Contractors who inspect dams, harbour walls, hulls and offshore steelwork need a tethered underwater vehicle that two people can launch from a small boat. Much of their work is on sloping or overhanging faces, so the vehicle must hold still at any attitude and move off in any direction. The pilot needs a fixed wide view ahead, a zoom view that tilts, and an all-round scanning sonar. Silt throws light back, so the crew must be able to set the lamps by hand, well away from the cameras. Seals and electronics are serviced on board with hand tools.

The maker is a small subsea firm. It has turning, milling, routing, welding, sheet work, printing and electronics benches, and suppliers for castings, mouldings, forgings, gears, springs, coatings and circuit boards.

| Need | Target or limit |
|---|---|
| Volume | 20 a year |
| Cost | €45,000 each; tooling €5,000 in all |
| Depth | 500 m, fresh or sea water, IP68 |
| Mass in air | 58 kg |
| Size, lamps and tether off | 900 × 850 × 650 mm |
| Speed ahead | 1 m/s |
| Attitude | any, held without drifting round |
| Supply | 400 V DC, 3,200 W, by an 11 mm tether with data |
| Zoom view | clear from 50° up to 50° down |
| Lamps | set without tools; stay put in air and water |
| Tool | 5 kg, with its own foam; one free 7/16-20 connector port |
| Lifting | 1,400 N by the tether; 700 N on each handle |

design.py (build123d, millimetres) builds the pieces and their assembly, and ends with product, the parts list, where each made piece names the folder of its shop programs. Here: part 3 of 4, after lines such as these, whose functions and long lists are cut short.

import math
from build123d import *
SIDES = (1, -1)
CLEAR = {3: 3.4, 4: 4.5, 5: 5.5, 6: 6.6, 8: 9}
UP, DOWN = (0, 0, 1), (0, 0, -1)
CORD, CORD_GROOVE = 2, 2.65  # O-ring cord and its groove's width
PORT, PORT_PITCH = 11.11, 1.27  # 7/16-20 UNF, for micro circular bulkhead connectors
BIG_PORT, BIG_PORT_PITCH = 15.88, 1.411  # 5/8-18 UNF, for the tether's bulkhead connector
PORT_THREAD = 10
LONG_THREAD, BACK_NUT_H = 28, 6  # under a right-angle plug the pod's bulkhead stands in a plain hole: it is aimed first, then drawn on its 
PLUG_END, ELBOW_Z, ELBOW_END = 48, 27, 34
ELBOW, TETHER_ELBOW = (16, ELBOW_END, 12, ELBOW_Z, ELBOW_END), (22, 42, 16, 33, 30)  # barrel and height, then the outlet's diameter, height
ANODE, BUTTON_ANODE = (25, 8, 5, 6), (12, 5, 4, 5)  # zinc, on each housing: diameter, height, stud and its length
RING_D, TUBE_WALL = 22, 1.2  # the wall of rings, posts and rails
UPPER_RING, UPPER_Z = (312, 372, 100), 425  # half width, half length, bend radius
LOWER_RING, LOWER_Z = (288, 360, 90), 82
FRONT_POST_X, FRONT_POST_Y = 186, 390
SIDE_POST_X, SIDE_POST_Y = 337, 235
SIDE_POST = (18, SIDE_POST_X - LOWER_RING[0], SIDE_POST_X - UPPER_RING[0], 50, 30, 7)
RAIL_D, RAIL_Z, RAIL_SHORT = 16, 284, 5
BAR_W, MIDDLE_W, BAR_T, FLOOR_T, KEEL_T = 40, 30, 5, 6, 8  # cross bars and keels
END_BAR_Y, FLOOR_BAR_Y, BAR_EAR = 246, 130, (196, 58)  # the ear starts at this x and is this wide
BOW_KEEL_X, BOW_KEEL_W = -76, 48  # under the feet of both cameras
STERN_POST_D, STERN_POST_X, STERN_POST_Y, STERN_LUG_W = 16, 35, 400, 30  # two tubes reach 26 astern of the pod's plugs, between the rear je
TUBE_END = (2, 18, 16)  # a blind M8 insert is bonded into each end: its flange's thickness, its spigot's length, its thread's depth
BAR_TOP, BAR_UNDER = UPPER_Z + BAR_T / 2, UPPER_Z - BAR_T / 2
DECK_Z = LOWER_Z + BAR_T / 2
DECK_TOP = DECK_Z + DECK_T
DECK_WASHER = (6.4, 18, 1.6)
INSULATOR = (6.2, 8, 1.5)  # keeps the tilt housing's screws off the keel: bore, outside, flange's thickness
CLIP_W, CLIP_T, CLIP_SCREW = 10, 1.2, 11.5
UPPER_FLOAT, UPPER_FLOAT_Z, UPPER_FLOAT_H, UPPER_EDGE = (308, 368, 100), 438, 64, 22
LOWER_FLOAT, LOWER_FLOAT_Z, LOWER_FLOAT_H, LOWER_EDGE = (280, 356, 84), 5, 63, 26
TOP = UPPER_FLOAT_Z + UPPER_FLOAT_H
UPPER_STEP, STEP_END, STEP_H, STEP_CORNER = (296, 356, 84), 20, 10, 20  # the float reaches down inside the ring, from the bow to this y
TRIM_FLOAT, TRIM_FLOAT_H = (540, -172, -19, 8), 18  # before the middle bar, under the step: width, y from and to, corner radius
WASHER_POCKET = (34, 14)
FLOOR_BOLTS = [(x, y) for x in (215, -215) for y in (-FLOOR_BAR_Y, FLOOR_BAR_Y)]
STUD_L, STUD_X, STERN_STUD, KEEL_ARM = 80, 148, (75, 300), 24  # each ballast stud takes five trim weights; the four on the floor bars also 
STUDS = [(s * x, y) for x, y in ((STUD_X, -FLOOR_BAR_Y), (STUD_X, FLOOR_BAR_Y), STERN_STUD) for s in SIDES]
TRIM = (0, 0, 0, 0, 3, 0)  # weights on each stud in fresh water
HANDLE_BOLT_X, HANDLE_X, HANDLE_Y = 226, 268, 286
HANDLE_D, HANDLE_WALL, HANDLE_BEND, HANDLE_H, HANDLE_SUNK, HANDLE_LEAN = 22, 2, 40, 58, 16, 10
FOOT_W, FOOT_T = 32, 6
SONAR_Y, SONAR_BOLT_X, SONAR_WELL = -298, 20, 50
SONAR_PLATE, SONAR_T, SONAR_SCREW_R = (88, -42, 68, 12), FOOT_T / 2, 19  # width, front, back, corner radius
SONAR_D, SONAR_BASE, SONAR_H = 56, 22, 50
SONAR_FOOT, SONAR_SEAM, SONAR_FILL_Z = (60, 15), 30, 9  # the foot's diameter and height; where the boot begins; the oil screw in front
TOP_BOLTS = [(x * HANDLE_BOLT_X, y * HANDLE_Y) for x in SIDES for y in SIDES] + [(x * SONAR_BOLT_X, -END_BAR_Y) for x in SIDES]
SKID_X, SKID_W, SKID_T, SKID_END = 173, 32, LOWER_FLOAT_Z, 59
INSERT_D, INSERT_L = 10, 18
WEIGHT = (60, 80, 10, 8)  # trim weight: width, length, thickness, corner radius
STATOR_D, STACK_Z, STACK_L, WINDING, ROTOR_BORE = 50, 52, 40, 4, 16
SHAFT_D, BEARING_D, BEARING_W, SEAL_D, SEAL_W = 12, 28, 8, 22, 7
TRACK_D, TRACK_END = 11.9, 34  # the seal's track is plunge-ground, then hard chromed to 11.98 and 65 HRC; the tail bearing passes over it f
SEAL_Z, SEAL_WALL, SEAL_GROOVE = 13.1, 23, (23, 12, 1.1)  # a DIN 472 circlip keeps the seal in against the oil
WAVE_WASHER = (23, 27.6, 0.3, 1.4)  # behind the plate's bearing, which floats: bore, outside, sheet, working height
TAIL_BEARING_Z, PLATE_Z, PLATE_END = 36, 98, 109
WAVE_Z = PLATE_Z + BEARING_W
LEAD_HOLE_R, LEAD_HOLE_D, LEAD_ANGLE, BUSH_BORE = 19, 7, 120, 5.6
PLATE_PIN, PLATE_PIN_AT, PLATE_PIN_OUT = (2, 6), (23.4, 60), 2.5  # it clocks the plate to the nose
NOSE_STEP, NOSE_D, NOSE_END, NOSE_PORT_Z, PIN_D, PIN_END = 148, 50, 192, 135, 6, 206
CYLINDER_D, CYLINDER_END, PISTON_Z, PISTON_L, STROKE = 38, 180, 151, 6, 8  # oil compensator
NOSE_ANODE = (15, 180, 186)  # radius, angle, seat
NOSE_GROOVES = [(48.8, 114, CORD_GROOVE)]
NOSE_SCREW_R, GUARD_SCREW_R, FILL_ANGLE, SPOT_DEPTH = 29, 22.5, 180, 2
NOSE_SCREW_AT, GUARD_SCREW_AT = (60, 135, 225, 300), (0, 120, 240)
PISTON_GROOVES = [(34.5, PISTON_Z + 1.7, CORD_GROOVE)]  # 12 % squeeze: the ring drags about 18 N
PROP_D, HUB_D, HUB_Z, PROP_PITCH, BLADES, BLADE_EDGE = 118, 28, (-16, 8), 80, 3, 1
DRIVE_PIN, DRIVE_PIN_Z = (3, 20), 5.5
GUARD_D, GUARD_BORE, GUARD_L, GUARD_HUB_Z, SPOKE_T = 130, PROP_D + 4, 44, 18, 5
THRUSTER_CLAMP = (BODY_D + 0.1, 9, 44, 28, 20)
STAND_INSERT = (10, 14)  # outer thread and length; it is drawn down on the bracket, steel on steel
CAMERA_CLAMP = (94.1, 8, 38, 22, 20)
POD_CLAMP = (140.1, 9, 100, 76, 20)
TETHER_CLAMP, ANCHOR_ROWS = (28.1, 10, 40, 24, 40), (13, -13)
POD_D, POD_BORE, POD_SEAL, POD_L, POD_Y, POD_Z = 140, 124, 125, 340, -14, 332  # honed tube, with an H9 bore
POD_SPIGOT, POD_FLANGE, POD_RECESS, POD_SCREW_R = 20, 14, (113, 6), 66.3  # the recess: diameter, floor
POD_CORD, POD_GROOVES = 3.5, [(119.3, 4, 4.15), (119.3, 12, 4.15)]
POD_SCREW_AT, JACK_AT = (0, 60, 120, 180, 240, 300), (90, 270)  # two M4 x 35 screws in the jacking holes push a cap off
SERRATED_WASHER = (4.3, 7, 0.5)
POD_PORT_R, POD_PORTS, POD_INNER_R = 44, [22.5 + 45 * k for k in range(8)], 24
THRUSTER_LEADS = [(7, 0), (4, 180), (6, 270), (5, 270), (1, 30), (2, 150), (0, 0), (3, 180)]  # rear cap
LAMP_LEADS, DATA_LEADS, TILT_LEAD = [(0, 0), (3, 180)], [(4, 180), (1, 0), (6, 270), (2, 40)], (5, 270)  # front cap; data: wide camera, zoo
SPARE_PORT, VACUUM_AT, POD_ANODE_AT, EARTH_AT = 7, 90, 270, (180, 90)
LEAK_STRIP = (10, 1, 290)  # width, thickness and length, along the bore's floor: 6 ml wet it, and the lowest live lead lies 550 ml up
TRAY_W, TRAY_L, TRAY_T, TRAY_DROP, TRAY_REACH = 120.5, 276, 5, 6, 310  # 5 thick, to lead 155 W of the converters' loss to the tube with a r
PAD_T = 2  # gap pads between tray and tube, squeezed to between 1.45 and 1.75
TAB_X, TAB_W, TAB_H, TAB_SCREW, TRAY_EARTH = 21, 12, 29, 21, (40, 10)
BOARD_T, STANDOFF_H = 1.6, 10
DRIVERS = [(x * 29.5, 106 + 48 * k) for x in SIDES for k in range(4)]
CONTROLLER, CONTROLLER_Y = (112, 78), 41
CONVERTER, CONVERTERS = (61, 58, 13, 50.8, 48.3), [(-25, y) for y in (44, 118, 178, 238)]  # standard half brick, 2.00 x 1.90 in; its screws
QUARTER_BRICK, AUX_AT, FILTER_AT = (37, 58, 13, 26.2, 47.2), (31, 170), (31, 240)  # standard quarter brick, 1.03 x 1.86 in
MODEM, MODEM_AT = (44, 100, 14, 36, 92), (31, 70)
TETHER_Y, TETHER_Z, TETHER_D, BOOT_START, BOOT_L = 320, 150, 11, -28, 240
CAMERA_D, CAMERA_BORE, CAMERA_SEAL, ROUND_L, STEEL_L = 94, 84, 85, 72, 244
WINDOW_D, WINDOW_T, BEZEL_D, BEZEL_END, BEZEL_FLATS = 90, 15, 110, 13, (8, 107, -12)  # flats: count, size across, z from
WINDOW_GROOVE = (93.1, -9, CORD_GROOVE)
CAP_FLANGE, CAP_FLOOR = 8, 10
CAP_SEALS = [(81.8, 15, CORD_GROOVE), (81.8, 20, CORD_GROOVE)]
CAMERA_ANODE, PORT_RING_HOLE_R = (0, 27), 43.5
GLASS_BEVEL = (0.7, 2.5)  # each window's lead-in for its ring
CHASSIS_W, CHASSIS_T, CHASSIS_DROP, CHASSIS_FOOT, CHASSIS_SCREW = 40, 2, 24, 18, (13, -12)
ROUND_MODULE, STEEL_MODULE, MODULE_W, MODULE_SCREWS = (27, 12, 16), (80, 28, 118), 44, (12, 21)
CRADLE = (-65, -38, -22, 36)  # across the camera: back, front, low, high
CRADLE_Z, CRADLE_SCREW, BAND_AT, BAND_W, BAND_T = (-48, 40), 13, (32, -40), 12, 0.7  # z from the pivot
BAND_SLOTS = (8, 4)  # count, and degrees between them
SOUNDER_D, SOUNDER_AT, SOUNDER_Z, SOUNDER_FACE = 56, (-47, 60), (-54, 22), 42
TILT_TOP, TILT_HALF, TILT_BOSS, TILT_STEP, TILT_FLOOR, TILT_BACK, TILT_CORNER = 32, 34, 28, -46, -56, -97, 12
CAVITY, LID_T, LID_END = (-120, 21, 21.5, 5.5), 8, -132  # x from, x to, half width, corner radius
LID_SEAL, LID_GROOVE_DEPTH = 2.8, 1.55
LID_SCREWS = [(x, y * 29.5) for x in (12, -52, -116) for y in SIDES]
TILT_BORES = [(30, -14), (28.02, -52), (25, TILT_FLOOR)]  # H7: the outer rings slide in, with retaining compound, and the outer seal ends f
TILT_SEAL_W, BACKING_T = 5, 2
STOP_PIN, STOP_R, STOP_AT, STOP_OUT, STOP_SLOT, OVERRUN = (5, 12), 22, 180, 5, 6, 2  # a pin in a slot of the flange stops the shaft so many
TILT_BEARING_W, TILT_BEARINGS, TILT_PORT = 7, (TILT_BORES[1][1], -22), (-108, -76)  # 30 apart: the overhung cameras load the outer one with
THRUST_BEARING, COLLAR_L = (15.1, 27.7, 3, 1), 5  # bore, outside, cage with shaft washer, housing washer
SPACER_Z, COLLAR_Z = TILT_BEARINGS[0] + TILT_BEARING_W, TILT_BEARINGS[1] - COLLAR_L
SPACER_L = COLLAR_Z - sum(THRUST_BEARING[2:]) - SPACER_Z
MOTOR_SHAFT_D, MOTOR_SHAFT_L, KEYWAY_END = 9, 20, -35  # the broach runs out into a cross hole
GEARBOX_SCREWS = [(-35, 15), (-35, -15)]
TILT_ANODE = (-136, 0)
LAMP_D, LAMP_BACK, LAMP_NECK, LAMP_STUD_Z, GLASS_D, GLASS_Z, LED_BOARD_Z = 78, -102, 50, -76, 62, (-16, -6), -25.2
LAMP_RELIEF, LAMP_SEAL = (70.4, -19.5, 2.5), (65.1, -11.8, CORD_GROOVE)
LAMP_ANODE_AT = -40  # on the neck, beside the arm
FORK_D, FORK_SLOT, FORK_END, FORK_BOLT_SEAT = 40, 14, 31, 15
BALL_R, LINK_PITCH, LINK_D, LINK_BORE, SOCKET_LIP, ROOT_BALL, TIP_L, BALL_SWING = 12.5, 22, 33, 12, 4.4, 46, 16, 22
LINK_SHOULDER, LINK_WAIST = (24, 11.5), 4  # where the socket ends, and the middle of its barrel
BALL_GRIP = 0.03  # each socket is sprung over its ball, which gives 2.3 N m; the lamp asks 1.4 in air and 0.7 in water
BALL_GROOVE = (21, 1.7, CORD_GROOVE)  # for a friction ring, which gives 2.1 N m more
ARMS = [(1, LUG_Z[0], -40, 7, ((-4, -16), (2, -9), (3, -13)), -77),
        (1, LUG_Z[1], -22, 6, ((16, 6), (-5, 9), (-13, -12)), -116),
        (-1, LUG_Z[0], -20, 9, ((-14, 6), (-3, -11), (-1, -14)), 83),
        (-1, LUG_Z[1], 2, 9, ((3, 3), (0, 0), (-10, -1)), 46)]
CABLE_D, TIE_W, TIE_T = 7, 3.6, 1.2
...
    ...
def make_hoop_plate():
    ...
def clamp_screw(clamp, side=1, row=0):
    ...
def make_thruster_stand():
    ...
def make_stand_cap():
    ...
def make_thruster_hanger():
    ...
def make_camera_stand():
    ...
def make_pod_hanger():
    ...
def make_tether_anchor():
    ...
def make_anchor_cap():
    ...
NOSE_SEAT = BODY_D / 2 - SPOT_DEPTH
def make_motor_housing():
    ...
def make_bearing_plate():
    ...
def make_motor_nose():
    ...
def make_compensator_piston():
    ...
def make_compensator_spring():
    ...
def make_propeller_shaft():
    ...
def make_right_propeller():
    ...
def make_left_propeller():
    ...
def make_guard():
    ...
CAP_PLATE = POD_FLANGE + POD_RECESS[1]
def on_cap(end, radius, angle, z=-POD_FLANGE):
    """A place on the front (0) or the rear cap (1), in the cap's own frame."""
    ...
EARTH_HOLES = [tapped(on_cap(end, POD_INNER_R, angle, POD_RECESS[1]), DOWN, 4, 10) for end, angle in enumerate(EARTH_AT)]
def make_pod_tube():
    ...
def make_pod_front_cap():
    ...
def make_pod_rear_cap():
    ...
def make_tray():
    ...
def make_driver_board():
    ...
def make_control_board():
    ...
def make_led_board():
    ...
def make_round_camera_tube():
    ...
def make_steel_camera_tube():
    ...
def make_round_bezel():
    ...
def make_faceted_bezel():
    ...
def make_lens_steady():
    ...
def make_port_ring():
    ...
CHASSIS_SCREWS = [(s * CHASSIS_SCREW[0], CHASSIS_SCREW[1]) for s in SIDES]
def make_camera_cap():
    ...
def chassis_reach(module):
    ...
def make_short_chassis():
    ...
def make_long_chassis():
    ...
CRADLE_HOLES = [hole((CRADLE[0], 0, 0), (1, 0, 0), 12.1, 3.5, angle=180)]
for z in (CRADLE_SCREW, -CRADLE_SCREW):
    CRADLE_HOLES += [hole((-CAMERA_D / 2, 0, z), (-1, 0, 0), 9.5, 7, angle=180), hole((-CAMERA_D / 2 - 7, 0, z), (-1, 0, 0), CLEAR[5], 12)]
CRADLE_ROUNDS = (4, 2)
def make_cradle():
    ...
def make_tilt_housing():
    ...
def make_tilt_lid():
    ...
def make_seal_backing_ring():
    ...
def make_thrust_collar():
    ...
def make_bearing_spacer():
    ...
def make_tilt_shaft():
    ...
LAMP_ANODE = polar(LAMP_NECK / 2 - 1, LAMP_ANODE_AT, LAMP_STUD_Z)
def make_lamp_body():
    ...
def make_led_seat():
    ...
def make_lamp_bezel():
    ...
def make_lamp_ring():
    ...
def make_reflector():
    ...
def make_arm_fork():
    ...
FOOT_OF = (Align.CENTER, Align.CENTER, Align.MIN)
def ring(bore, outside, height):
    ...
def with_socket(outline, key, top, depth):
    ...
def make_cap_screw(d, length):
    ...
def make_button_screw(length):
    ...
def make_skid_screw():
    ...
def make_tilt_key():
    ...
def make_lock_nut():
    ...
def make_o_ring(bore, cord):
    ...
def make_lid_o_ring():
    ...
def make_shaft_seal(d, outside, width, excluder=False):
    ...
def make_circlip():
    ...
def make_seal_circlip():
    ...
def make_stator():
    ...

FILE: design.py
def make_bulkhead(thread, flats, barrel, length=PORT_THREAD):
    with BuildPart() as socket:
        revolve(half_section([(thread, -length, 0.7), (thread, 0), (barrel, 0), (barrel, 20, 0.7)]), Axis.Z)
        with BuildSketch():
            RegularPolygon(flats / 2, 6, major_radius=False)
        extrude(amount=7)
    return socket.part


def make_back_nut(thread, flats):
    with BuildPart() as nut:
        with BuildSketch():
            RegularPolygon(flats / 2, 6, major_radius=False)
            Circle(thread / 2, mode=Mode.SUBTRACT)
        extrude(amount=BACK_NUT_H)
    return nut.part


def make_plug(barrel, end):
    sleeve = barrel + 4
    return turned([(sleeve, 8, 1), (sleeve, end - 8), (sleeve - 6, end)], [(barrel, 8), (barrel, 20), (0, 20)])


def make_elbow_plug(size=ELBOW, cables=1):
    barrel, end, outlet, height, reach = size
    with BuildPart() as plug:
        revolve(half_section([(barrel + 4, 8, 1), (barrel + 4, end, -3)], [(barrel, 8), (barrel, 20), (0, 20)]), Axis.Z)
        with BuildSketch(Plane((0, 0, height), x_dir=(0, 1, 0), z_dir=(1, 0, 0))):
            Circle(outlet / 2) if cables == 1 else SlotCenterToCenter(CABLE_D, outlet)
        extrude(amount=reach, taper=2 * (cables == 1))
    return plug.part


def make_anode(size):
    d, height, stud, length = size
    return with_socket([(stud, -length, 0.4), (stud, 0), (d, 0), (d, height, -height / 2)], stud - 1, height, height / 2)


def make_dowel(size):
    return turned([(size[0], 0, size[0] / 10), (*size, size[0] / 10)])


def make_window(d, thickness):
    return turned([(d - 0.1 - 2 * GLASS_BEVEL[0], 0), (d - 0.1, GLASS_BEVEL[1]), (d - 0.1, thickness, 0.3)])


def make_wave_washer():
    bore, outside, sheet, height = WAVE_WASHER
    rims = [Edge.make_spline([polar(d / 2, a, (height - sheet) / 2 * (1 + cos(3 * a))) for a in range(0, 360, 10)], periodic=True) for d in (bore, outside)]
    with BuildPart() as washer:
        extrude(Face.make_surface_from_curves(*rims), amount=sheet, dir=UP)
    return washer.part


def make_cable_clip():
    """A P-clip round a cable that runs along y."""
    radius = CABLE_D / 2 + CLIP_T
    with BuildPart() as clip:
        with BuildSketch(Plane.XZ):
            Rectangle(CLIP_SCREW + CLIP_W / 2, 2 * CLIP_T, align=(Align.MIN, Align.MIN))
            with Locations((0, radius + 0.05)):
                Circle(radius)
                Circle(CABLE_D / 2, mode=Mode.SUBTRACT)
        extrude(amount=CLIP_W / 2, both=True)
        add(drilled([hole((CLIP_SCREW, 0, 0), UP, CLEAR[4], 2 * CLIP_T)]), mode=Mode.SUBTRACT)
    return clip.part


def make_screw_plug(d, length, collar, key):
    return with_socket([(d, -length, 0.5), (d, 0), (collar, 0), (collar, 3.5, 0.7)], key, 3.5, 3)


def make_depth_sensor():
    with BuildPart() as sensor:
        revolve(half_section([(PORT, -PORT_THREAD, 0.7), (PORT, 0), (15, 0), (15, 14, 1)], [(0, 8), (3, 8), (3, 14)]), Axis.Z)
        with BuildSketch():
            RegularPolygon(8.5, 6, major_radius=False)
        extrude(amount=7)
    return sensor.part


def make_lead_bush():
    length = PLATE_END - PLATE_Z
    return turned([(LEAD_HOLE_D + 2, -1), (LEAD_HOLE_D + 2, 0), (LEAD_HOLE_D - 0.1, 0), (LEAD_HOLE_D - 0.1, length - 0.2, 0.3)], [(BUSH_BORE, -1), (BUSH_BORE, length - 0.2)])


def make_tube_end():
    flange, spigot, depth = TUBE_END
    d = STERN_POST_D - 2 * TUBE_WALL - 0.1
    return turned([(d, -flange - spigot, 0.7), (d, -flange), (STERN_POST_D, -flange), (STERN_POST_D, 0, 0.5)], [(0, -depth), (8, -depth), (8, 0)])


def make_insulating_bush():
    bore, d, flange = INSULATOR
    return turned([(DECK_WASHER[1], -flange), (DECK_WASHER[1], 0), (d, 0), (d, FLOOR_T - 0.5)], [(bore, -flange), (bore, FLOOR_T - 0.5)])


def make_module(size):
    with BuildPart() as module:
        Box(*size[:3], align=(Align.CENTER, Align.CENTER, Align.MAX))
        fillet(module.edges().filter_by(Axis.Z), 3)
        add(drilled([hole((*at, 0), DOWN, 3, 8) for at in module_inserts(size)]), mode=Mode.SUBTRACT)
    return module.part


def make_leak_probe():
    width, thickness, length = LEAK_STRIP
    with BuildPart() as strip:
        with BuildSketch():
            with Locations((0, -POD_BORE / 2)):
                Circle(POD_BORE / 2)
                Circle(POD_BORE / 2 - thickness, mode=Mode.SUBTRACT)
            Rectangle(width, width, mode=Mode.INTERSECT)
        extrude(amount=length)
    return strip.part

def make_gap_pad():
    with BuildPart() as pad:
        Box(PAD_T, TRAY_L, TRAY_T)
    return pad.part


def make_block_camera(module):
    with BuildPart() as camera:
        Box(MODULE_W, MODULE_W, module[0], align=FOOT_OF)
        chamfer(camera.edges().filter_by(Axis.Z), 2)
        revolve(half_section([(42, module[0]), (42, sum(module[:2]), 1)], [(0, sum(module[:2]) - 1), (22, sum(module[:2]) - 2.5), (32, sum(module[:2]))]), Axis.Z)
        add(drilled([hole((0, -MODULE_W / 2, z), (0, 1, 0), 3, 6) for z in MODULE_SCREWS]), mode=Mode.SUBTRACT)
    return camera.part


def make_gear_motor():
    with BuildPart() as motor:
        with Locations((-11, 0, 0)):
            Box(58, 40, 33, align=(Align.CENTER, Align.CENTER, Align.MAX))
        fillet(motor.edges().filter_by(Axis.Z), 3)
        with BuildSketch(Plane((-40, 0, -16.5), z_dir=(-1, 0, 0))):
            Circle(15.75)
        extrude(amount=52)
        revolve(half_section([(24, -39, 1), (24, -1), (13, -1), (13, 1)]), Axis.Z)  # potentiometer and bush
        Cylinder(MOTOR_SHAFT_D / 2 + 0.05, 40, mode=Mode.SUBTRACT)
        add(drilled([hole((*at, 0), DOWN, 4, 6) for at in GEARBOX_SCREWS]), mode=Mode.SUBTRACT)
    return motor.part


def make_gear_motor_shaft():
    with BuildPart() as shaft:
        revolve(half_section([(MOTOR_SHAFT_D, -19.9), (MOTOR_SHAFT_D, MOTOR_SHAFT_L, 0.5)]), Axis.Z)
        add(KEY_PLACE * make_tilt_key(), mode=Mode.SUBTRACT)
    return shaft.part


def make_sonar_head():
    with BuildPart() as head:
        revolve(half_section([(SONAR_FOOT[0], 0, 1), (*SONAR_FOOT, 1), (SONAR_D, SONAR_FOOT[1]), (SONAR_D, SONAR_SEAM), (SONAR_D - 2, SONAR_SEAM), (SONAR_D - 2, SONAR_H, -4)], None,
                             [(SONAR_D - 4, SONAR_SEAM, 1.5), (SONAR_D - 1.5, SONAR_BASE, 1)]), Axis.Z)
        add(drilled([hole((0, -SONAR_FOOT[0] / 2, SONAR_FILL_Z), (0, 1, 0), 8, 2, angle=180)]), mode=Mode.SUBTRACT)
        revolve(half_section([(6.1, 0), (6.1, SONAR_BASE), (46, SONAR_BASE), (46, SONAR_H - 4)]), Axis.Z, mode=Mode.SUBTRACT)
        add(drilled([hole((*at, 0), UP, 4, 10) for at in SONAR_SCREWS] + [hole((0, 0, 0), UP, PORT, 11, angle=180)]), mode=Mode.SUBTRACT)
    return head.part


def make_sonar_transducer():
    with BuildPart() as transducer:
        revolve(half_section([(6, SONAR_BASE - 7.9), (6, SONAR_BASE + 6)]), Axis.Z)
        with Locations((0, 0, SONAR_BASE + 4)):
            Box(40, 10, 16, align=FOOT_OF)
    return transducer.part


def make_sounder():
    back, front = SOUNDER_Z
    with BuildPart() as body:
        revolve(half_section([(SOUNDER_D, back, 2), (SOUNDER_D, -16), (SOUNDER_D - 3, -14), (SOUNDER_D, -12), (SOUNDER_D, front, -4)], [(0, front - 4), (SOUNDER_FACE, front - 4), (SOUNDER_FACE, front)]), Axis.Z)
        add(drilled([hole((0, 0, back), UP, PORT, 11, angle=180)]), mode=Mode.SUBTRACT)
    return body.part


def make_band(circles, angle, beyond=0):
    """A worm-drive clip. Its slotted tail lies on the camera up to that angle, and its screw so far beyond."""
    slots, pitch = BAND_SLOTS
    with BuildPart() as band:
        with BuildSketch(Plane.XZ.rotated((0, 0, angle - (slots + 3) * pitch))):
            with Locations((CAMERA_D / 2 + 1.5 * BAND_T, 0)):
                Rectangle(BAND_T, BAND_W)
        revolve(axis=Axis.Z, revolution_arc=(slots + 3) * pitch)
        with PolarLocations(CAMERA_D / 2, slots, angle - (slots + 2) * pitch, slots * pitch):
            Box(6 * BAND_T, 1.4, BAND_W - 5, mode=Mode.SUBTRACT)
        extrude(looped(circles, BAND_T) - looped(circles, 0), BAND_W / 2, both=True)
        with BuildSketch(Plane(polar(CAMERA_D / 2 + 5, angle, 0), x_dir=UP, z_dir=polar(1, angle + 90, 0)).offset(beyond)):
            RectangleRounded(BAND_W + 1, 9.4, 3)
        extrude(amount=9, both=True)
        with BuildSketch(Plane(polar(CAMERA_D / 2 + 5.5, angle, 0), x_dir=UP, z_dir=polar(1, angle + 90, 0)).offset(beyond)):
            RegularPolygon(4, 6)
        extrude(amount=17)
    return band.part


def make_tie(tube, cable=CABLE_D):
    """Round a tube at the origin and a cable or loom on its +x side."""
    circles = [(0, 0, tube / 2), (beside(tube, cable), 0, cable / 2 + 0.3)]
    with BuildPart() as tie:
        extrude(looped(circles, TIE_T) - looped(circles, 0), TIE_W / 2, both=True)
        with Locations((tube / 2 + cable + 0.8, 0, 0)):
            Box(4.6, 5, TIE_W + 2, align=(Align.MIN, Align.CENTER, Align.CENTER))
    return tie.part


def arm_piece(socket, ball, stud=None):
    """A link of the flex arm, or its end with a stud: a socket round the origin, a ball further along z."""
    neck = math.sqrt(BALL_R**2 - 9**2)
    with BuildPart() as link:
        if socket:
            revolve(half_section([(LINK_D - 3, -SOCKET_LIP), (LINK_D, 0, -8), (LINK_D, 2 * LINK_WAIST, -3), LINK_SHOULDER, (19, 13), (2 * neck, 13 if ball else TIP_L)]), Axis.Z)
        if ball:
            with BuildSketch(Plane.XZ):
                with Locations((0, ball)):
                    Circle(BALL_R)
                with Locations((0, ball - 9)):
                    Rectangle(BALL_R, 16.5, align=(Align.MIN, Align.MIN), mode=Mode.INTERSECT)
                with Locations((BALL_GROOVE[0] / 2, ball + BALL_GROOVE[1])):
                    Rectangle(BALL_R, BALL_GROOVE[2], align=(Align.MIN, Align.MIN), mode=Mode.SUBTRACT)
            revolve(axis=Axis.Z)
        if stud:
            revolve(half_section(stud), Axis.Z)
        if socket:
            Sphere(BALL_R - BALL_GRIP, mode=Mode.SUBTRACT)
        if socket and ball:
            Cylinder(LINK_BORE / 2, 4 * LINK_PITCH, mode=Mode.SUBTRACT)
    return link.part


def make_arm_link():
    return arm_piece(True, LINK_PITCH)


def make_arm_root():
    return arm_piece(False, ROOT_BALL, [(8, FORK_SLOT + 1, 0.7), (8, FORK_END), (LINK_D, FORK_END), (LINK_D, ROOT_BALL - 13.5), (24, ROOT_BALL - 10.5), (17, ROOT_BALL - 9), (17, ROOT_BALL - 8)])


def make_arm_tip():
    return arm_piece(True, None, [(8, TIP_L - 1), (8, TIP_L + 9, 0.7)])


def make_cable_splice():
    d, length = SPLICE
    return turned([(CABLE_D + 3, 0), (d, 18, -20), (d, length - 10, -10), (CABLE_D + 3, length)], [(CABLE_D, 0), (CABLE_D, length)])


def make_tether_boot():
    d, collar = TETHER_CLAMP[0] - 0.1, -TETHER_CLAMP[4] / 2
    return turned([(d + 6, BOOT_START, 2), (d + 6, collar), (d, collar), (d, 40), (TETHER_D + 5, BOOT_L)], [(TETHER_D + 0.4, BOOT_START), (TETHER_D + 0.4, BOOT_L)])


def facing(at, out):
    return Location(Plane(at, z_dir=out))


def middle_of(groove):
    return Pos(0, 0, groove[1] + groove[2] / 2)


QUADRANTS = [(s, end) for end in (-1, 1) for s in SIDES]
NOSE_PORTS = [t * frame((NOSE_SEAT, 0, NOSE_PORT_Z), (1, 0, 0), UP) for t in THRUSTERS]


def cap_face(end, radius=0, angle=0, aim=0):
    """On a cap's outer face, with x the way in which a cable leaves."""
    return frame(point(POD_CAPS[end], *on_cap(end, radius, angle)), way(POD_CAPS[end], *DOWN), (cos(aim), 0, sin(aim)))


THRUSTER_SOCKETS = [cap_face(1, POD_PORT_R, POD_PORTS[k], aim) for k, aim in THRUSTER_LEADS]
LAMP_SOCKETS, DATA_SOCKETS, TILT_SOCKETS = ([cap_face(0, POD_PORT_R, POD_PORTS[k], aim) for k, aim in leads] for leads in (LAMP_LEADS, DATA_LEADS, [TILT_LEAD]))
TETHER_SOCKET, SENSOR_SOCKET = cap_face(1, aim=270), cap_face(0)
EARTHS = [cap * Pos(h["at"]) for cap, h in zip(POD_CAPS, EARTH_HOLES)] + [TRAY * Pos(TRAY_EARTH) * FLIP]
LEAK_PROBE = POD * Pos(0, POD_BORE / 2, (POD_L - LEAK_STRIP[2]) / 2)
BEHIND_CAP = Pos(0, 0, -CAP_PLATE) * FLIP
TILT_SOCKET = TILT * frame((TILT_PORT[0], -TILT_HALF, TILT_PORT[1]), (0, -1, 0), UP)
LAMP_PORTS = [lamp * Pos(0, 0, LAMP_BACK) * FLIP for lamp in LAMPS]
ELBOW_PORTS = [CAMERA_CAPS[0] * Pos(0, 0, -CAP_FLANGE) * FLIP * Rot(0, 0, 135), CAMERA_CAPS[1] * Pos(0, 0, -CAP_FLANGE) * FLIP, SOUNDER * Pos(0, 0, SOUNDER_Z[0]) * FLIP]
SONAR_PORT = SONAR * FLIP
CLAMP_SCREWS = [place * clamp_screw(THRUSTER_CLAMP, s) for place in STANDS for s in SIDES] + [TETHER_STAND * clamp_screw(TETHER_CLAMP, s, row) for row in ANCHOR_ROWS for s in SIDES]
CLAMP_SCREWS += [place * clamp_screw(clamp) for places, clamp in ((HANGERS, THRUSTER_CLAMP), ([CAMERA_STAND], CAMERA_CLAMP), (POD_HANGERS, POD_CLAMP)) for place in places]
ANODES = [cap_face(0, POD_INNER_R, POD_ANODE_AT), TILT * Pos(*TILT_ANODE, TILT_STEP), *(cap * Pos(*CAMERA_ANODE, -CAP_FLANGE) * FLIP for cap in CAMERA_CAPS)]
BUTTON_ANODES = [t * Pos(polar(*NOSE_ANODE)) for t in THRUSTERS] + [lamp * facing(LAMP_ANODE, polar(1, LAMP_ANODE_AT, 0)) for lamp in LAMPS]
CHASSIS = [cap * frame((0, -CHASSIS_DROP, CAP_FLOOR + chassis_reach(module)), (0, 1, 0), (1, 0, 0)) for cap, module in zip(CAMERA_CAPS, (ROUND_MODULE, STEEL_MODULE))]
TIE_PLACES = [frame((x, -UPPER_RING[1], UPPER_Z), (1, 0, 0), (0, 1, -1)) for x in UPPER_TIES] + [frame((x, -LOWER_RING[1], LOWER_Z), (1, 0, 0), (0, cos(LOWER_TIE_RISE), sin(LOWER_TIE_RISE))) for x in LOWER_TIES]
CORNER_TIE_PLACES = [frame((width - r + r * sin(a), r - length - r * cos(a), z), (cos(a), sin(a), 0), (-cos(rise) * sin(a), cos(rise) * cos(a), sin(rise)))
                     for (width, length, r), z, rise, angles in ((UPPER_RING, UPPER_Z, -45, UPPER_CORNER_TIES), (LOWER_RING, LOWER_Z, LOWER_TIE_RISE, LOWER_CORNER_TIES)) for a in angles]
TIE_PLACES += CORNER_TIE_PLACES
POST_TIE_PLACES = [frame((s * SIDE_POST_X, -SIDE_POST_Y, z), UP, (-s, 0, 0)) for s, z in POST_TIES]
LOOM_TIE_PLACES = [frame((s * UPPER_RING[0], y, UPPER_Z), (0, 1, 0), (-s * cos(LOOM_DROP), 0, -sin(LOOM_DROP))) for s in SIDES for y in LOOM_TIES]
SPLICE_PLACES = [facing(low, Vector(high) - Vector(low)) for low, high in SPLICES]
BALLS = [ball for fork, links in zip(FORKS, LINKS) for ball in [fork * Pos(0, 0, ROOT_BALL), *(link * Pos(0, 0, LINK_PITCH) for link in links[:-1])]]
ARM_TIE_PLACES = [LINKS[k][j] * Pos(0, 0, LINK_WAIST) * Rot(0, 0, 180) for k, j in ARM_TIES]

if __name__ == "__main__":
    upper_half, lower_half, front_post, side_post, rail, lug = make_upper_ring_half(), make_lower_ring_half(), make_front_post(), make_side_post(), make_side_rail(), make_arm_lug()
    end_bar, weight, skid, handle, handle_foot = make_end_bar(), make_trim_weight(), make_skid(), make_handle(), make_handle_foot()
    upper_sleeve, lower_sleeve, stand, hanger, pod_hanger = make_upper_sleeve(), make_lower_sleeve(), make_thruster_stand(), make_thruster_hanger(), make_pod_hanger()
    front_bracket, rear_bracket, lower_lug, upper_lug, stern_post = make_front_stand_bracket(), make_rear_stand_bracket(), make_lower_stern_lug(), make_upper_stern_lug(), make_stern_post()
    stand_insert, insulator, seal_circlip, lamp_ring = ring(6, *STAND_INSERT), make_insulating_bush(), make_seal_circlip(), make_lamp_ring()
    housing, plate, nose, piston, spring, shaft = make_motor_housing(), make_bearing_plate(), make_motor_nose(), make_compensator_piston(), make_compensator_spring(), make_propeller_shaft()
    guard, right_prop, left_prop, driver = make_guard(), make_right_propeller(), make_left_propeller(), make_driver_board()
    camera_cap, port_ring, lamp_body, lamp_bezel, reflector, led_board, fork = make_camera_cap(), make_port_ring(), make_lamp_body(), make_lamp_bezel(), make_reflector(), make_led_board(), make_arm_fork()
    screw = {size: make_cap_screw(*size) for size in [(3, 6), (3, 8), (3, 35), (4, 10), (4, 12), (4, 16), (4, 25), (5, 16), (5, 25), (6, 20), (6, 30), (6, 35), (8, 20), (8, 90), (8, 100)]}
    button, long_button, skid_screw, lock_nut = make_button_screw(6), make_button_screw(10), make_skid_screw(), make_lock_nut()
    stator, rotor, seal, tilt_seal = make_stator(), ring(ROTOR_BORE, 33.8, STACK_L), make_shaft_seal(TRACK_D, SEAL_D, SEAL_W, excluder=True), make_shaft_seal(17, TILT_BORES[0][0], TILT_SEAL_W)
    inner_6001, outer_6001, inner_6902, outer_6902 = ring(SHAFT_D, 17.1, BEARING_W), ring(17.2, BEARING_D, BEARING_W), ring(15, 19.2, TILT_BEARING_W), ring(19.3, 28, TILT_BEARING_W)
    o_ring = {bore: make_o_ring(bore, CORD) for bore in (21, 34, 48, 61, 81, 89)} | {118: make_o_ring(118, POD_CORD)}
    drive_pin, plate_pin, fill_plug, port_plug = make_dowel(DRIVE_PIN), make_dowel(PLATE_PIN), make_screw_plug(5, 6, 9.5, 3), make_screw_plug(PORT, PORT_THREAD, 18, 5)
    wave_washer, stand_cap, backing_ring, clip, twin_plug = make_wave_washer(), make_stand_cap(), make_seal_backing_ring(), make_cable_clip(), make_elbow_plug(cables=2)
    stud, serrated_washer, earth_terminal = turned([(8, -STUD_L, 0.6), (8, 0, 0.6)]), ring(*SERRATED_WASHER), ring(4.3, 8, 1.5)
    bulkhead, plug, elbow = make_bulkhead(PORT, 17, 16), make_plug(16, PLUG_END), make_elbow_plug()
    long_bulkhead, back_nut = make_bulkhead(PORT, 17, 16, LONG_THREAD), make_back_nut(PORT, 16)
    insert = turned([(INSERT_D - 0.1, -INSERT_L, 0.5), (INSERT_D - 0.1, 0)], [(0, -16), (5, -16), (5, 0)])
    big_washer, deck_washer, side_washer, bonded_seal, standoff = ring(8.4, 30, 1.5), ring(*DECK_WASHER), ring(5.3, 15, 1), ring(4.5, 7, 1), ring(3, 4.2, STANDOFF_H)
    anode, button_anode, converter = make_anode(ANODE), make_anode(BUTTON_ANODE), make_module(CONVERTER)
    window, glass = make_window(WINDOW_D, WINDOW_T), make_window(GLASS_D, GLASS_Z[1] - GLASS_Z[0])
    link, root, tip, ring_tie, post_tie = make_arm_link(), make_arm_root(), make_arm_tip(), make_tie(RING_D), make_tie(SIDE_POST[0])
    lead_bush, gap_pad, led_seat, tube_end = make_lead_bush(), make_gap_pad(), make_led_seat(), make_tube_end()
    loom_tie, arm_tie, splice = make_tie(RING_D, LOOM_D), make_tie(LINK_D), make_cable_splice()
    camera_round = (0, 0, CAMERA_D / 2)
    cradle_low, cradle_high = (CRADLE[0] + CRADLE_ROUNDS[0], CRADLE[2] + CRADLE_ROUNDS[0], CRADLE_ROUNDS[0]), (CRADLE[0] + CRADLE_ROUNDS[1], CRADLE[3] - CRADLE_ROUNDS[1], CRADLE_ROUNDS[1])
    backings = [TILT_BORES[0][1] + k * (BACKING_T + TILT_SEAL_W) for k in (0, 1)]

    assembly = Compound(children=[
        *[Pos(0, 0, LOWER_Z) * Rot(0, 0, a) * lower_half for a in (0, 180)],  # Lower ring half
        *[Pos(0, 0, UPPER_Z) * Rot(0, 0, a) * upper_half for a in (0, 180)],  # Upper ring half
        *[frame((s * FRONT_POST_X, -LOWER_RING[1], LOWER_Z), (-1, 0, 0), (0, -1, 0)) * front_post for s in SIDES],  # Front post
        *[frame((s * LOWER_RING[0], end * SIDE_POST_Y, LOWER_Z), (0, -s, 0), (s, 0, 0)) * side_post for s, end in QUADRANTS],  # Side post
        *[Pos(s * SIDE_POST_X, 0, RAIL_Z) * Rot(0, 0, 90) * rail for s in SIDES],  # Side rail
        *[frame((s * SIDE_POST_X, -SIDE_POST_Y, z), UP, (s, 0, 0)) * lug for s, z, *_ in ARMS],  # Arm lug
        *[Rot(0, 0, a) * Pos(0, -END_BAR_Y, BAR_UNDER) * end_bar for a in (0, 180)],  # End bar
        Pos(0, 0, BAR_UNDER) * make_middle_bar(),  # Middle bar-1
        Pos(0, -FLOOR_BAR_Y, DECK_Z - FLOOR_T) * make_floor_bar(),  # Floor bar-1
        Pos(0, FLOOR_BAR_Y, DECK_Z - KEEL_T) * make_rear_floor_bar(),  # Rear floor bar-1
        Pos(BOW_KEEL_X, 0, DECK_Z - FLOOR_T) * make_bow_keel(),  # Bow keel-1
        Pos(0, 0, DECK_Z - KEEL_T) * make_keel(),  # Keel-1
        *[place * front_bracket for place in BRACKETS[:2]],  # Front stand bracket
        *[place * rear_bracket for place in BRACKETS[2:]],  # Rear stand bracket
        *[place * Pos(0, 0, LOWER_Z - FLOOR_T / 2) * lower_lug for place in STERN_POSTS],  # Lower stern lug
        *[place * Pos(0, 0, UPPER_Z - FLOOR_T / 2) * upper_lug for place in STERN_POSTS],  # Upper stern lug
        *[place * Pos(0, 0, LOWER_Z + FLOOR_T / 2 + TUBE_END[0]) * stern_post for place in STERN_POSTS],  # Stern post
        *[place * Pos(0, 0, -FLOOR_T / 2) * tube_end for place in STERN_LUGS],  # Tube end
        *[place * Pos(0, 0, FLOOR_T / 2) * screw[8, 20] for place in STERN_LUGS],  # Stern screw
        Pos(0, 0, DECK_Z) * make_deck(),  # Deck-1
        *[Pos(*at, DECK_Z - FLOOR_T) * insulator for at in TILT_SCREWS],  # Insulating bush
        *[Pos(*at, DECK_Z - FLOOR_T - INSULATOR[2]) * FLIP * deck_washer for at in TILT_SCREWS],  # Deck washer
        *[Pos(*at, DECK_Z - FLOOR_T - INSULATOR[2] - DECK_WASHER[2]) * FLIP * screw[6, 30] for at in TILT_SCREWS],  # Deck screw
        *[Pos(*at, DECK_Z - FLOOR_T) * FLIP * deck_washer for at in CAMERA_STAND_SCREWS],  # Deck washer
        *[Pos(*at, DECK_Z - FLOOR_T - DECK_WASHER[2]) * FLIP * screw[6, 30] for at in CAMERA_STAND_SCREWS],  # Deck screw
        *[place * clip for place in CLIP_PLACES],  # Cable clip
        *[Pos(*at, DECK_TOP + 2 * CLIP_T) * screw[4, 12] for at in CLIP_SCREWS],  # Clip screw
        *[Pos(*at, DECK_Z - FLOOR_T + STUD_L) * stud for at in STUDS],  # Ballast stud
        *[Pos(*at, DECK_TOP + k * WEIGHT[2]) * weight for at, count in zip(STUDS, TRIM) for k in range(count)],  # Trim weight
        *[Pos(*at, DECK_TOP + count * WEIGHT[2]) * lock_nut for at, count in zip(STUDS, TRIM)],  # Ballast nut
        Pos(0, 0, LOWER_FLOAT_Z) * make_lower_float(),  # Lower float-1
        *[Pos(*at, LOWER_FLOAT_Z + LOWER_FLOAT_H) * FLIP * lower_sleeve for at in FLOOR_BOLTS],  # Lower sleeve
        *[Pos(*at, LOWER_FLOAT_Z + WASHER_POCKET[1]) * FLIP * big_washer for at in FLOOR_BOLTS],  # Float washer
        *[Pos(*at, LOWER_FLOAT_Z + WASHER_POCKET[1] - 1.5) * FLIP * screw[8, 90] for at in FLOOR_BOLTS],  # Lower bolt
        *[Pos(*at, DECK_TOP) * big_washer for at in FLOOR_BOLTS],  # Float washer
        *[Pos(*at, DECK_TOP + 1.5) * lock_nut for at in FLOOR_BOLTS],  # Float nut
        *[facing(*seat) * insert for seat in INSERTS],  # Float insert
        *[Pos(s * SKID_X, 0, 0) * skid for s in SIDES],  # Skid
        *[facing(*seat) * Pos(0, 0, SKID_T) * skid_screw for seat in INSERTS[:8]],  # Skid screw
        *[facing(*seat) * side_washer for seat in INSERTS[8:]],  # Side washer
        *[facing(*seat) * Pos(0, 0, 1) * screw[5, 16] for seat in INSERTS[8:]],  # Side screw
        Pos(0, 0, UPPER_FLOAT_Z) * make_upper_float(),  # Upper float-1
        Pos(0, 0, UPPER_FLOAT_Z - STEP_H - TRIM_FLOAT_H) * make_trim_float(),  # Trim float-1
        *[Pos(*at, UPPER_FLOAT_Z) * upper_sleeve for at in TOP_BOLTS],  # Upper sleeve
        *[Pos(*at, TOP + FOOT_T) * screw[8, 100] for at in TOP_BOLTS],  # Upper bolt
        *[Pos(*at, BAR_UNDER) * FLIP * lock_nut for at in TOP_BOLTS],  # Float nut
        *[frame((s * HANDLE_X, 0, TOP + FOOT_T / 2), (cos(HANDLE_LEAN), 0, -s * sin(HANDLE_LEAN)), (0, 1, 0)) * handle for s in SIDES],  # Handle
        *[frame((x, y, TOP), UP, (x, 0, 0)) * handle_foot for x, y in TOP_BOLTS[:4]],  # Handle foot
        Pos(0, SONAR_Y, TOP) * make_sonar_plate(),  # Sonar plate-1
        SONAR * make_hoop_plate(),  # Hoop plate-1
        SONAR * Rot(0, 0, 45) * Rot(90, 0, 0) * make_outer_hoop(),  # Outer hoop-1
        SONAR * Rot(0, 0, -45) * Rot(90, 0, 0) * make_inner_hoop(),  # Inner hoop-1
        SONAR * make_sonar_head(),  # Sonar head-1
        SONAR * make_sonar_transducer(),  # Sonar transducer-1
        SONAR * facing((0, 2 - SONAR_FOOT[0] / 2, SONAR_FILL_Z), (0, -1, 0)) * with_socket([(7, 0), (7, 2.5, 0.6)], 3, 2.5, 1.8),  # Sonar oil screw-1
        *[SONAR * Pos(*at, -SONAR_T) * FLIP * screw[4, 12] for at in SONAR_SCREWS],  # Sonar screw
        *[place * stand for place in STANDS],  # Thruster stand
        *[Pos(*at, DECK_Z) * stand_insert for at in STAND_SCREWS],  # Stand insert
        *[Pos(*at, DECK_Z - FLOOR_T) * FLIP * screw[6, 20] for at in STAND_SCREWS],  # Stand screw
        *[place * stand_cap for place in STANDS],  # Stand cap
        *[place * hanger for place in HANGERS],  # Thruster hanger
        CAMERA_STAND * make_camera_stand(),  # Camera stand-1
        TETHER_STAND * make_tether_anchor(),  # Tether anchor-1

        TETHER_STAND * make_anchor_cap(),  # Anchor cap-1
        *[Pos(*at, DECK_Z - KEEL_T) * FLIP * screw[6, 20] for at in ANCHOR_SCREWS],  # Anchor screw
        TETHER_STAND * make_tether_boot(),  # Tether boot-1
        *[place * pod_hanger for place in POD_HANGERS],  # Pod hanger
        *[place * screw[5, 25] for place in CLAMP_SCREWS],  # Clamp screw
        *[Pos(*at, BAR_TOP) * screw[6, 20] for at in HANGER_SCREWS + POD_SCREWS],  # Hanger screw
        *[t * housing for t in THRUSTERS],  # Motor housing
        *[t * Pos(0, 0, STACK_Z) * stator for t in THRUSTERS],  # Stator
        *[t * Pos(0, 0, STACK_Z) * rotor for t in THRUSTERS],  # Rotor
        *[t * shaft for t in THRUSTERS],  # Propeller shaft
        *[t * Pos(0, 0, z) * inner_6001 for t in THRUSTERS for z in (TAIL_BEARING_Z, PLATE_Z)],  # Motor bearing inner
        *[t * Pos(0, 0, z) * outer_6001 for t in THRUSTERS for z in (TAIL_BEARING_Z, PLATE_Z)],  # Motor bearing outer
        *[t * Pos(0, 0, SEAL_Z) * seal for t in THRUSTERS],  # Propeller seal
        *[t * Pos(0, 0, SEAL_GROOVE[1]) * seal_circlip for t in THRUSTERS],  # Seal circlip
        *[t * plate for t in THRUSTERS],  # Bearing plate
        *[t * Pos(polar(*PLATE_PIN_AT, PLATE_END + PLATE_PIN_OUT - PLATE_PIN[1])) * plate_pin for t in THRUSTERS],  # Plate pin
        *[t * Pos(0, 0, WAVE_Z) * wave_washer for t in THRUSTERS],  # Wave washer
        *[t * Pos(polar(LEAD_HOLE_R, LEAD_ANGLE, PLATE_Z)) * lead_bush for t in THRUSTERS],  # Lead bush
        *[t * nose for t in THRUSTERS],  # Motor nose
        *[t * middle_of(NOSE_GROOVES[0]) * o_ring[48] for t in THRUSTERS],  # Nose O-ring
        *[t * Pos(polar(NOSE_SCREW_R, a, NOSE_STEP)) * screw[3, 35] for t in THRUSTERS for a in NOSE_SCREW_AT],  # Nose screw
        *[t * facing(polar(NOSE_SEAT, FILL_ANGLE, NOSE_PORT_Z), polar(1, FILL_ANGLE, 0)) * fill_plug for t in THRUSTERS],  # Fill plug
        *[t * piston for t in THRUSTERS],  # Compensator piston
        *[t * middle_of(PISTON_GROOVES[0]) * o_ring[34] for t in THRUSTERS],  # Piston O-ring
        *[t * Pos(0, 0, PISTON_Z + PISTON_L) * spring for t in THRUSTERS],  # Compensator spring
        *[t * guard for t in THRUSTERS],  # Guard
        *[t * Pos(polar(GUARD_SCREW_R, a, GUARD_HUB_Z)) * FLIP * screw[4, 16] for t in THRUSTERS for a in GUARD_SCREW_AT],  # Guard screw
        *[t * facing((-DRIVE_PIN[1] / 2, 0, DRIVE_PIN_Z), (1, 0, 0)) * drive_pin for t in THRUSTERS],  # Drive pin
        *[THRUSTERS[k] * right_prop for k in RIGHT_HANDED],  # Right propeller
        *[THRUSTERS[k] * left_prop for k in LEFT_HANDED],  # Left propeller
        *[t * Pos(0, 0, HUB_Z[0]) * FLIP * lock_nut for t in THRUSTERS],  # Propeller nut
        POD * make_pod_tube(),  # Pod tube-1
        POD_CAPS[0] * make_pod_front_cap(),  # Pod front cap-1
        POD_CAPS[1] * make_pod_rear_cap(),  # Pod rear cap-1
        *[cap * middle_of(groove) * o_ring[118] for cap in POD_CAPS for groove in POD_GROOVES],  # Pod O-ring
        *[cap * Pos(polar(POD_SCREW_R, a, -POD_FLANGE)) * FLIP * serrated_washer for cap in POD_CAPS for a in POD_SCREW_AT],  # Serrated washer
        *[cap * Pos(polar(POD_SCREW_R, a, -POD_FLANGE - SERRATED_WASHER[2])) * FLIP * screw[4, 25] for cap in POD_CAPS for a in POD_SCREW_AT],  # Pod screw
        cap_face(0, POD_INNER_R, VACUUM_AT) * port_plug,  # Vacuum plug-1
        cap_face(0, POD_PORT_R, POD_PORTS[SPARE_PORT]) * port_plug,  # Blanking plug-1
        SENSOR_SOCKET * make_depth_sensor(),  # Depth sensor-1
        LEAK_PROBE * make_leak_probe(),  # Leak probe-1
        TETHER_SOCKET * make_bulkhead(BIG_PORT, 22, 22, LONG_THREAD),  # Tether bulkhead-1
        TETHER_SOCKET * BEHIND_CAP * make_back_nut(BIG_PORT, 22),  # Tether nut-1
        TETHER_SOCKET * make_elbow_plug(TETHER_ELBOW),  # Tether plug-1
        TRAY * make_tray(),  # Tray-1
        *[TRAY * facing((s * TAB_X, TRAY_REACH - TRAY_T, TAB_SCREW), (0, -1, 0)) * screw[4, 12] for s in SIDES],  # Tray screw
        *[TRAY * Pos(s * (TRAY_W + PAD_T) / 2, TRAY_L / 2, TRAY_T / 2) * gap_pad for s in SIDES],  # Gap pad
        *[place * earth_terminal for place in EARTHS],  # Earth terminal
        *[place * Pos(0, 0, 1.5) * screw[4, 10] for place in EARTHS],  # Earth screw
        *[TRAY * Pos(at) * converter for at in CONVERTERS],  # Thruster converter
        TRAY * Pos(AUX_AT) * make_module(QUARTER_BRICK),  # Auxiliary converter-1
        TRAY * Pos(FILTER_AT) * make_module(QUARTER_BRICK),  # Input filter-1
        TRAY * Pos(MODEM_AT) * make_module(MODEM),  # Multiplexer-1
        *[TRAY * Pos(*at, TRAY_T) * long_button for at in MODULE_HOLES],  # Module screw
        *[TRAY * Pos(at) * standoff for at in BOARD_POSTS],  # Standoff
        *[TRAY * Pos(*at, STANDOFF_H) * driver for at in DRIVERS],  # Driver board
        TRAY * Pos(0, CONTROLLER_Y, STANDOFF_H) * make_control_board(),  # Control board-1
        *[TRAY * Pos(*at, STANDOFF_H + BOARD_T) * button for at in BOARD_POSTS],  # Board screw
        ROUND_CAMERA * make_round_camera_tube(),  # Round camera tube-1
        STEEL_CAMERA * make_steel_camera_tube(),  # Steel camera tube-1
        ROUND_CAMERA * make_round_bezel(),  # Round bezel-1
        STEEL_CAMERA * make_faceted_bezel(),  # Faceted bezel-1
        *[c * port_ring for c in CAMERAS],  # Port ring
        *[c * Pos(0, 0, -WINDOW_T) * window for c in CAMERAS],  # Camera window
        *[c * middle_of(WINDOW_GROOVE) * o_ring[89] for c in CAMERAS],  # Window O-ring
        *[cap * camera_cap for cap in CAMERA_CAPS],  # Camera cap
        *[cap * middle_of(groove) * o_ring[81] for cap in CAMERA_CAPS for groove in CAP_SEALS],  # Cap O-ring
        CHASSIS[0] * make_short_chassis(),  # Short chassis-1
        CHASSIS[1] * make_long_chassis(),  # Long chassis-1
        *[cap * Pos(*at, CAP_FLOOR + CHASSIS_T) * screw[3, 8] for cap in CAMERA_CAPS for at in CHASSIS_SCREWS],  # Chassis screw
        CAMERA_CAPS[0] * Pos(0, 0, ROUND_MODULE[2]) * make_block_camera(ROUND_MODULE),  # Wide camera-1
        CAMERA_CAPS[1] * Pos(0, 0, STEEL_MODULE[2]) * make_block_camera(STEEL_MODULE),  # Zoom camera-1
        CAMERA_CAPS[1] * Pos(0, 0, STEEL_MODULE[2] + STEEL_MODULE[0] + 0.5) * make_lens_steady(),  # Lens steady-1
        *[place * Pos(0, module[0] - z, 0) * FLIP * button for place, module in zip(CHASSIS, (ROUND_MODULE, STEEL_MODULE)) for z in MODULE_SCREWS],  # Camera screw
        CRADLE_PLACE * make_cradle(),  # Cradle-1
        *[CRADLE_PLACE * facing(h["at"], (1, 0, 0)) * screw[5, 16] for h in CRADLE_HOLES[2::2]],  # Cradle screw
        CRADLE_PLACE * Pos(0, 0, BAND_AT[0]) * make_band([camera_round, cradle_high, cradle_low], 90),  # Front band-1
        CRADLE_PLACE * Pos(0, 0, BAND_AT[1]) * make_band([camera_round, (*SOUNDER_AT, SOUNDER_D / 2), cradle_low], 52.5, 24),  # Rear band-1
        SOUNDER * make_sounder(),  # Echo sounder-1
        SOUNDER * Pos(0, 0, SOUNDER_Z[1] - 4) * ring(0, SOUNDER_FACE, 4),  # Sounder face-1
        TILT * make_tilt_housing(),  # Tilt housing-1
        TILT * Pos(0, 0, TILT_BACK - LID_T) * make_tilt_lid(),  # Tilt lid-1
        TILT * Pos(0, 0, TILT_BACK + LID_GROOVE_DEPTH / 2) * make_lid_o_ring(),  # Lid O-ring-1
        *[TILT * Pos(*at, TILT_BACK - LID_T) * FLIP * screw[4, 16] for at in LID_SCREWS],  # Lid screw
        TILT * make_tilt_shaft(),  # Tilt shaft-1
        TILT * Pos(polar(STOP_R, STOP_AT, STOP_OUT - STOP_PIN[1])) * make_dowel(STOP_PIN),  # Stop pin-1
        *[TILT * Pos(0, 0, z) * backing_ring for z in backings],  # Seal backing ring
        *[TILT * Pos(0, 0, z + BACKING_T) * tilt_seal for z in backings],  # Tilt seal
        *[TILT * Pos(0, 0, z) * inner_6902 for z in TILT_BEARINGS],  # Tilt bearing inner
        *[TILT * Pos(0, 0, z) * outer_6902 for z in TILT_BEARINGS],  # Tilt bearing outer
        TILT * Pos(0, 0, TILT_BEARINGS[0] - 1.15) * make_circlip(),  # Circlip-1
        TILT * Pos(0, 0, SPACER_Z) * make_bearing_spacer(),  # Bearing spacer-1
        TILT * Pos(0, 0, SPACER_Z + SPACER_L) * ring(*THRUST_BEARING[:2], THRUST_BEARING[3]),  # Thrust washer-1
        TILT * Pos(0, 0, COLLAR_Z - THRUST_BEARING[2]) * ring(*THRUST_BEARING[:3]),  # Thrust bearing-1
        TILT * Pos(0, 0, COLLAR_Z) * make_thrust_collar(),  # Thrust collar-1
        TILT * Pos(0, 0, TILT_FLOOR) * KEY_PLACE * make_tilt_key(),  # Tilt key-1
        TILT * Pos(0, 0, TILT_FLOOR) * make_gear_motor(),  # Tilt motor-1
        TILT * Pos(0, 0, TILT_FLOOR) * make_gear_motor_shaft(),  # Tilt motor shaft-1
        *[TILT * Pos(*at, TILT_STEP) * bonded_seal for at in GEARBOX_SCREWS],  # Sealing washer
        *[TILT * Pos(*at, TILT_STEP + 1) * screw[4, 16] for at in GEARBOX_SCREWS],  # Gearbox screw
        *[place * fork for place in FORKS],  # Arm fork
        *[place * facing((-FORK_BOLT_SEAT, 0, 0), (-1, 0, 0)) * screw[6, 35] for place in FORKS],  # Fork bolt
        *[place * root for place in FORKS],  # Arm root
        *[place * link for arm in LINKS for place in arm[:-1]],  # Arm link
        *[arm[-1] * tip for arm in LINKS],  # Arm tip
        *[ball * middle_of(BALL_GROOVE) * o_ring[21] for ball in BALLS],  # Friction ring
        *[lamp * lamp_body for lamp in LAMPS],  # Lamp body
        *[lamp * lamp_bezel for lamp in LAMPS],  # Lamp bezel
        *[lamp * lamp_ring for lamp in LAMPS],  # Lamp ring
        *[lamp * led_seat for lamp in LAMPS],  # LED seat
        *[lamp * Pos(0, 0, LED_BOARD_Z) * led_board for lamp in LAMPS],  # LED board
        *[lamp * Pos(*at, LED_BOARD_Z + BOARD_T) * screw[3, 6] for lamp in LAMPS for at in LED_SCREWS],  # LED screw
        *[lamp * reflector for lamp in LAMPS],  # Reflector
        *[lamp * Pos(0, 0, GLASS_Z[0]) * glass for lamp in LAMPS],  # Lamp glass
        *[lamp * middle_of(LAMP_SEAL) * o_ring[61] for lamp in LAMPS],  # Lamp O-ring
        *[place * anode for place in ANODES],  # Anode
        *[place * button_anode for place in BUTTON_ANODES],  # Button anode
        *[port * bulkhead for port in NOSE_PORTS],  # Bulkhead
        *[port * bulkhead for port in LAMP_PORTS],  # Lamp bulkhead
        *[port * bulkhead for port in [*ELBOW_PORTS, SONAR_PORT]],  # Data bulkhead
        *[port * long_bulkhead for port in THRUSTER_SOCKETS],  # Long bulkhead
        *[port * long_bulkhead for port in LAMP_SOCKETS],  # Long lamp bulkhead
        *[port * long_bulkhead for port in DATA_SOCKETS],  # Long data bulkhead
        *[port * BEHIND_CAP * back_nut for port in THRUSTER_SOCKETS + LAMP_SOCKETS + DATA_SOCKETS],  # Bulkhead nut
        *[port * bulkhead for port in [TILT_SOCKET, *TILT_SOCKETS]],  # Tilt bulkhead
        *[port * plug for port in NOSE_PORTS],  # Red plug
        *[port * elbow for port in THRUSTER_SOCKETS],  # Red elbow plug
        *[port * plug for port in LAMP_PORTS],  # Black plug
        *[port * twin_plug for port in LAMP_SOCKETS],  # Twin plug
        *[port * elbow for port in ELBOW_PORTS + DATA_SOCKETS],  # Elbow plug
        SONAR_PORT * plug,  # Sonar plug-1
        *[port * plug for port in [TILT_SOCKET, *TILT_SOCKETS]],  # Tilt plug
        *[place * ring_tie for place in TIE_PLACES],  # Ring tie
        *[place * post_tie for place in POST_TIE_PLACES],  # Post tie
        *[place * loom_tie for place in LOOM_TIE_PLACES],  # Loom tie
        *[place * arm_tie for place in ARM_TIE_PLACES],  # Arm tie
        *[place * splice for place in SPLICE_PLACES],  # Cable splice
    ])

    STEEL, ALLOY, ACETAL = "stainless steel 316", "aluminium 6061-T6", "acetal (POM)"
    YELLOW, ANODISED, RED, BLACK = "#e6de14 paint", "#18191b anodised", "#c0281e plastic", "black plastic"

    def made(material, finish, *names):
        return {name: {"folder": name.lower().replace(" ", "_"), "material": material, "finish": finish} for name in names}

    def standard(size, *names):
        return {name: {"bought": size, "material": STEEL, "finish": "stainless steel"} for name in names}

    def unit(name, material, finish, grams, *threads, **more):
        return {"bought": name, "material": material, "finish": finish, "grams": grams, **({"threads": list(threads)} if threads else {}), **more}

    def thread(male, d, pitch, start, end):
        return {"male": male, "d": d, "pitch": pitch, "from": list(start), "to": list(end)}

    def axial(male, d, pitch, start, end):
        return thread(male, d, pitch, (0, 0, start), (0, 0, end))

    def rubber(size):
        return {"bought": size, "material": "rubber NBR", "finish": "black rubber"}

    def module(name, size, grams):
        return unit(name, ALLOY, "dark grey paint", grams, *[thread(False, 3, 0.5, (*at, 0), (*at, -8)) for at in module_inserts(size)])

    port_male, sleeve_male, sleeve_female = axial(True, PORT, PORT_PITCH, 0, -PORT_THREAD), axial(True, 16, 1.5, 7, 20), axial(False, 16, 1.5, 8, 20)
    CONTACT_AMPS = {3: 10, 4: 10, 5: 5, 6: 5}  # micro circular series, by the number of contacts
    camera_threads = [thread(False, 3, 0.5, (0, -MODULE_W / 2, z), (0, 6 - MODULE_W / 2, z)) for z in MODULE_SCREWS]
    MOTOR = "frameless torque motor 50 x 40, bore 16, 48 V, 1.2 N m, 2500 rpm, sensorless"
    GEAR_MOTOR = "worm gear motor 24 V 4 rpm, 3.5 N m, 58 x 40, shaft 9 x 20 with 3 mm keyway, with 5 k output potentiometer"
    SCANNER, ECHO, FLEX_ARM = "scanning sonar 700 kHz, 24 V 4 W, stepper driven, 750 m", "echo sounder 500 kHz, 24 V 2 W, 750 m", "flex arm, 25 mm acetal ball links grooved for O-rings, M8 stainless end studs"
    pieces = {
        **made(STEEL, "chrome", "Lower ring half", "Upper ring half", "Front post", "Side post", "Side rail", "Stern post", "Lower stern lug", "Upper stern lug", "Handle", "Outer hoop", "Inner hoop"),
        **made(STEEL, "stainless steel", "Arm lug", "End bar", "Middle bar", "Floor bar", "Rear floor bar", "Keel", "Bow keel", "Seal backing ring", "Handle foot", "Sonar plate", "Hoop plate", "Propeller shaft", "Tilt shaft", "Steel camera tube"),
        **made(STEEL, "stainless steel", "Front stand bracket", "Rear stand bracket", "Upper sleeve", "Lower sleeve", "Thrust collar"),
        **made(STEEL, "black paint", "Trim weight"),
        **made("foam", YELLOW, "Upper float", "Lower float"),
        **made("foam", "black paint", "Trim float"),
        **made("HDPE", "black plastic", "Deck"),
        **made("PP", "black plastic", "Skid"),
        **made(ACETAL, "black plastic", "Thruster stand", "Stand cap", "Thruster hanger", "Camera stand", "Tether anchor", "Anchor cap", "Pod hanger", "Cradle", "Arm fork", "Lens steady"),
        **made(ACETAL, "white plastic", "Compensator piston"),
        **made("PA12", "black plastic", "Guard"),
        **made("PA12", "#1c2a33 plastic", "Right propeller", "Left propeller"),
        **made(ALLOY, ANODISED, "Motor housing", "Motor nose", "Round camera tube", "Round bezel", "Camera cap", "Tilt housing", "Tilt lid", "Lamp body", "Lamp bezel"),
        **made(ALLOY, "#3c4040 anodised", "Faceted bezel", "Pod tube", "Pod front cap", "Pod rear cap"),
        **made(ALLOY, "aluminium", "Bearing plate", "Bearing spacer", "Port ring", "Lamp ring", "Reflector", "LED seat"),
        **made("aluminium 5052-H32", "aluminium", "Tray", "Short chassis", "Long chassis"),
        **made("stainless steel 304", "stainless steel", "Compensator spring"),
        **made("FR4", "green", "Driver board", "Control board"),
        **made("FR4", "white", "LED board"),
        **standard("ISO4762 M3x6", "LED screw"),
        **standard("ISO4762 M3x8", "Chassis screw"),
        **standard("ISO4762 M3x35", "Nose screw"),
        **standard("ISO4762 M4x10", "Earth screw"),
        **standard("ISO4762 M4x12", "Sonar screw", "Tray screw", "Clip screw"),
        **standard("ISO4762 M4x16", "Guard screw", "Lid screw", "Gearbox screw"),
        **standard("ISO4762 M4x25", "Pod screw"),
        **standard("ISO4762 M5x16", "Side screw", "Cradle screw"),
        **standard("ISO4762 M5x25", "Clamp screw"),
        **standard("ISO4762 M6x20", "Hanger screw", "Anchor screw", "Stand screw"),
        **standard("ISO4762 M6x30", "Deck screw"),
        **standard("ISO4762 M6x35", "Fork bolt"),
        **standard("ISO4762 M8x20", "Stern screw"),
        **standard("ISO4762 M8x100", "Upper bolt"),
        **standard("ISO4762 M8x90", "Lower bolt"),
        **standard("ISO7380 M3x6", "Board screw", "Camera screw"),
        **standard("ISO7380 M3x10", "Module screw"),
        **standard("ISO10642 M5x16", "Skid screw"),
        **standard("ISO7040 M8", "Float nut", "Propeller nut", "Ballast nut"),
        **standard("ISO2338 3x20", "Drive pin"),
        **standard("ISO2338 2x6", "Plate pin"),
        **standard("ISO2338 5x12", "Stop pin"),
        **standard(f"ROD M8x{STUD_L}", "Ballast stud"),
        **standard("STANDOFF M3x10", "Standoff"),
        **{name: {"bought": "BEARING 6001"} for name in ("Motor bearing inner", "Motor bearing outer")},
        **{name: {"bought": "BEARING 6902"} for name in ("Tilt bearing inner", "Tilt bearing outer")},
        "Nose O-ring": rubber("ORING 48x2"), "Piston O-ring": rubber("ORING 34x2"), "Pod O-ring": rubber("ORING 118x3.5"), "Lamp O-ring": rubber("ORING 61x2"),
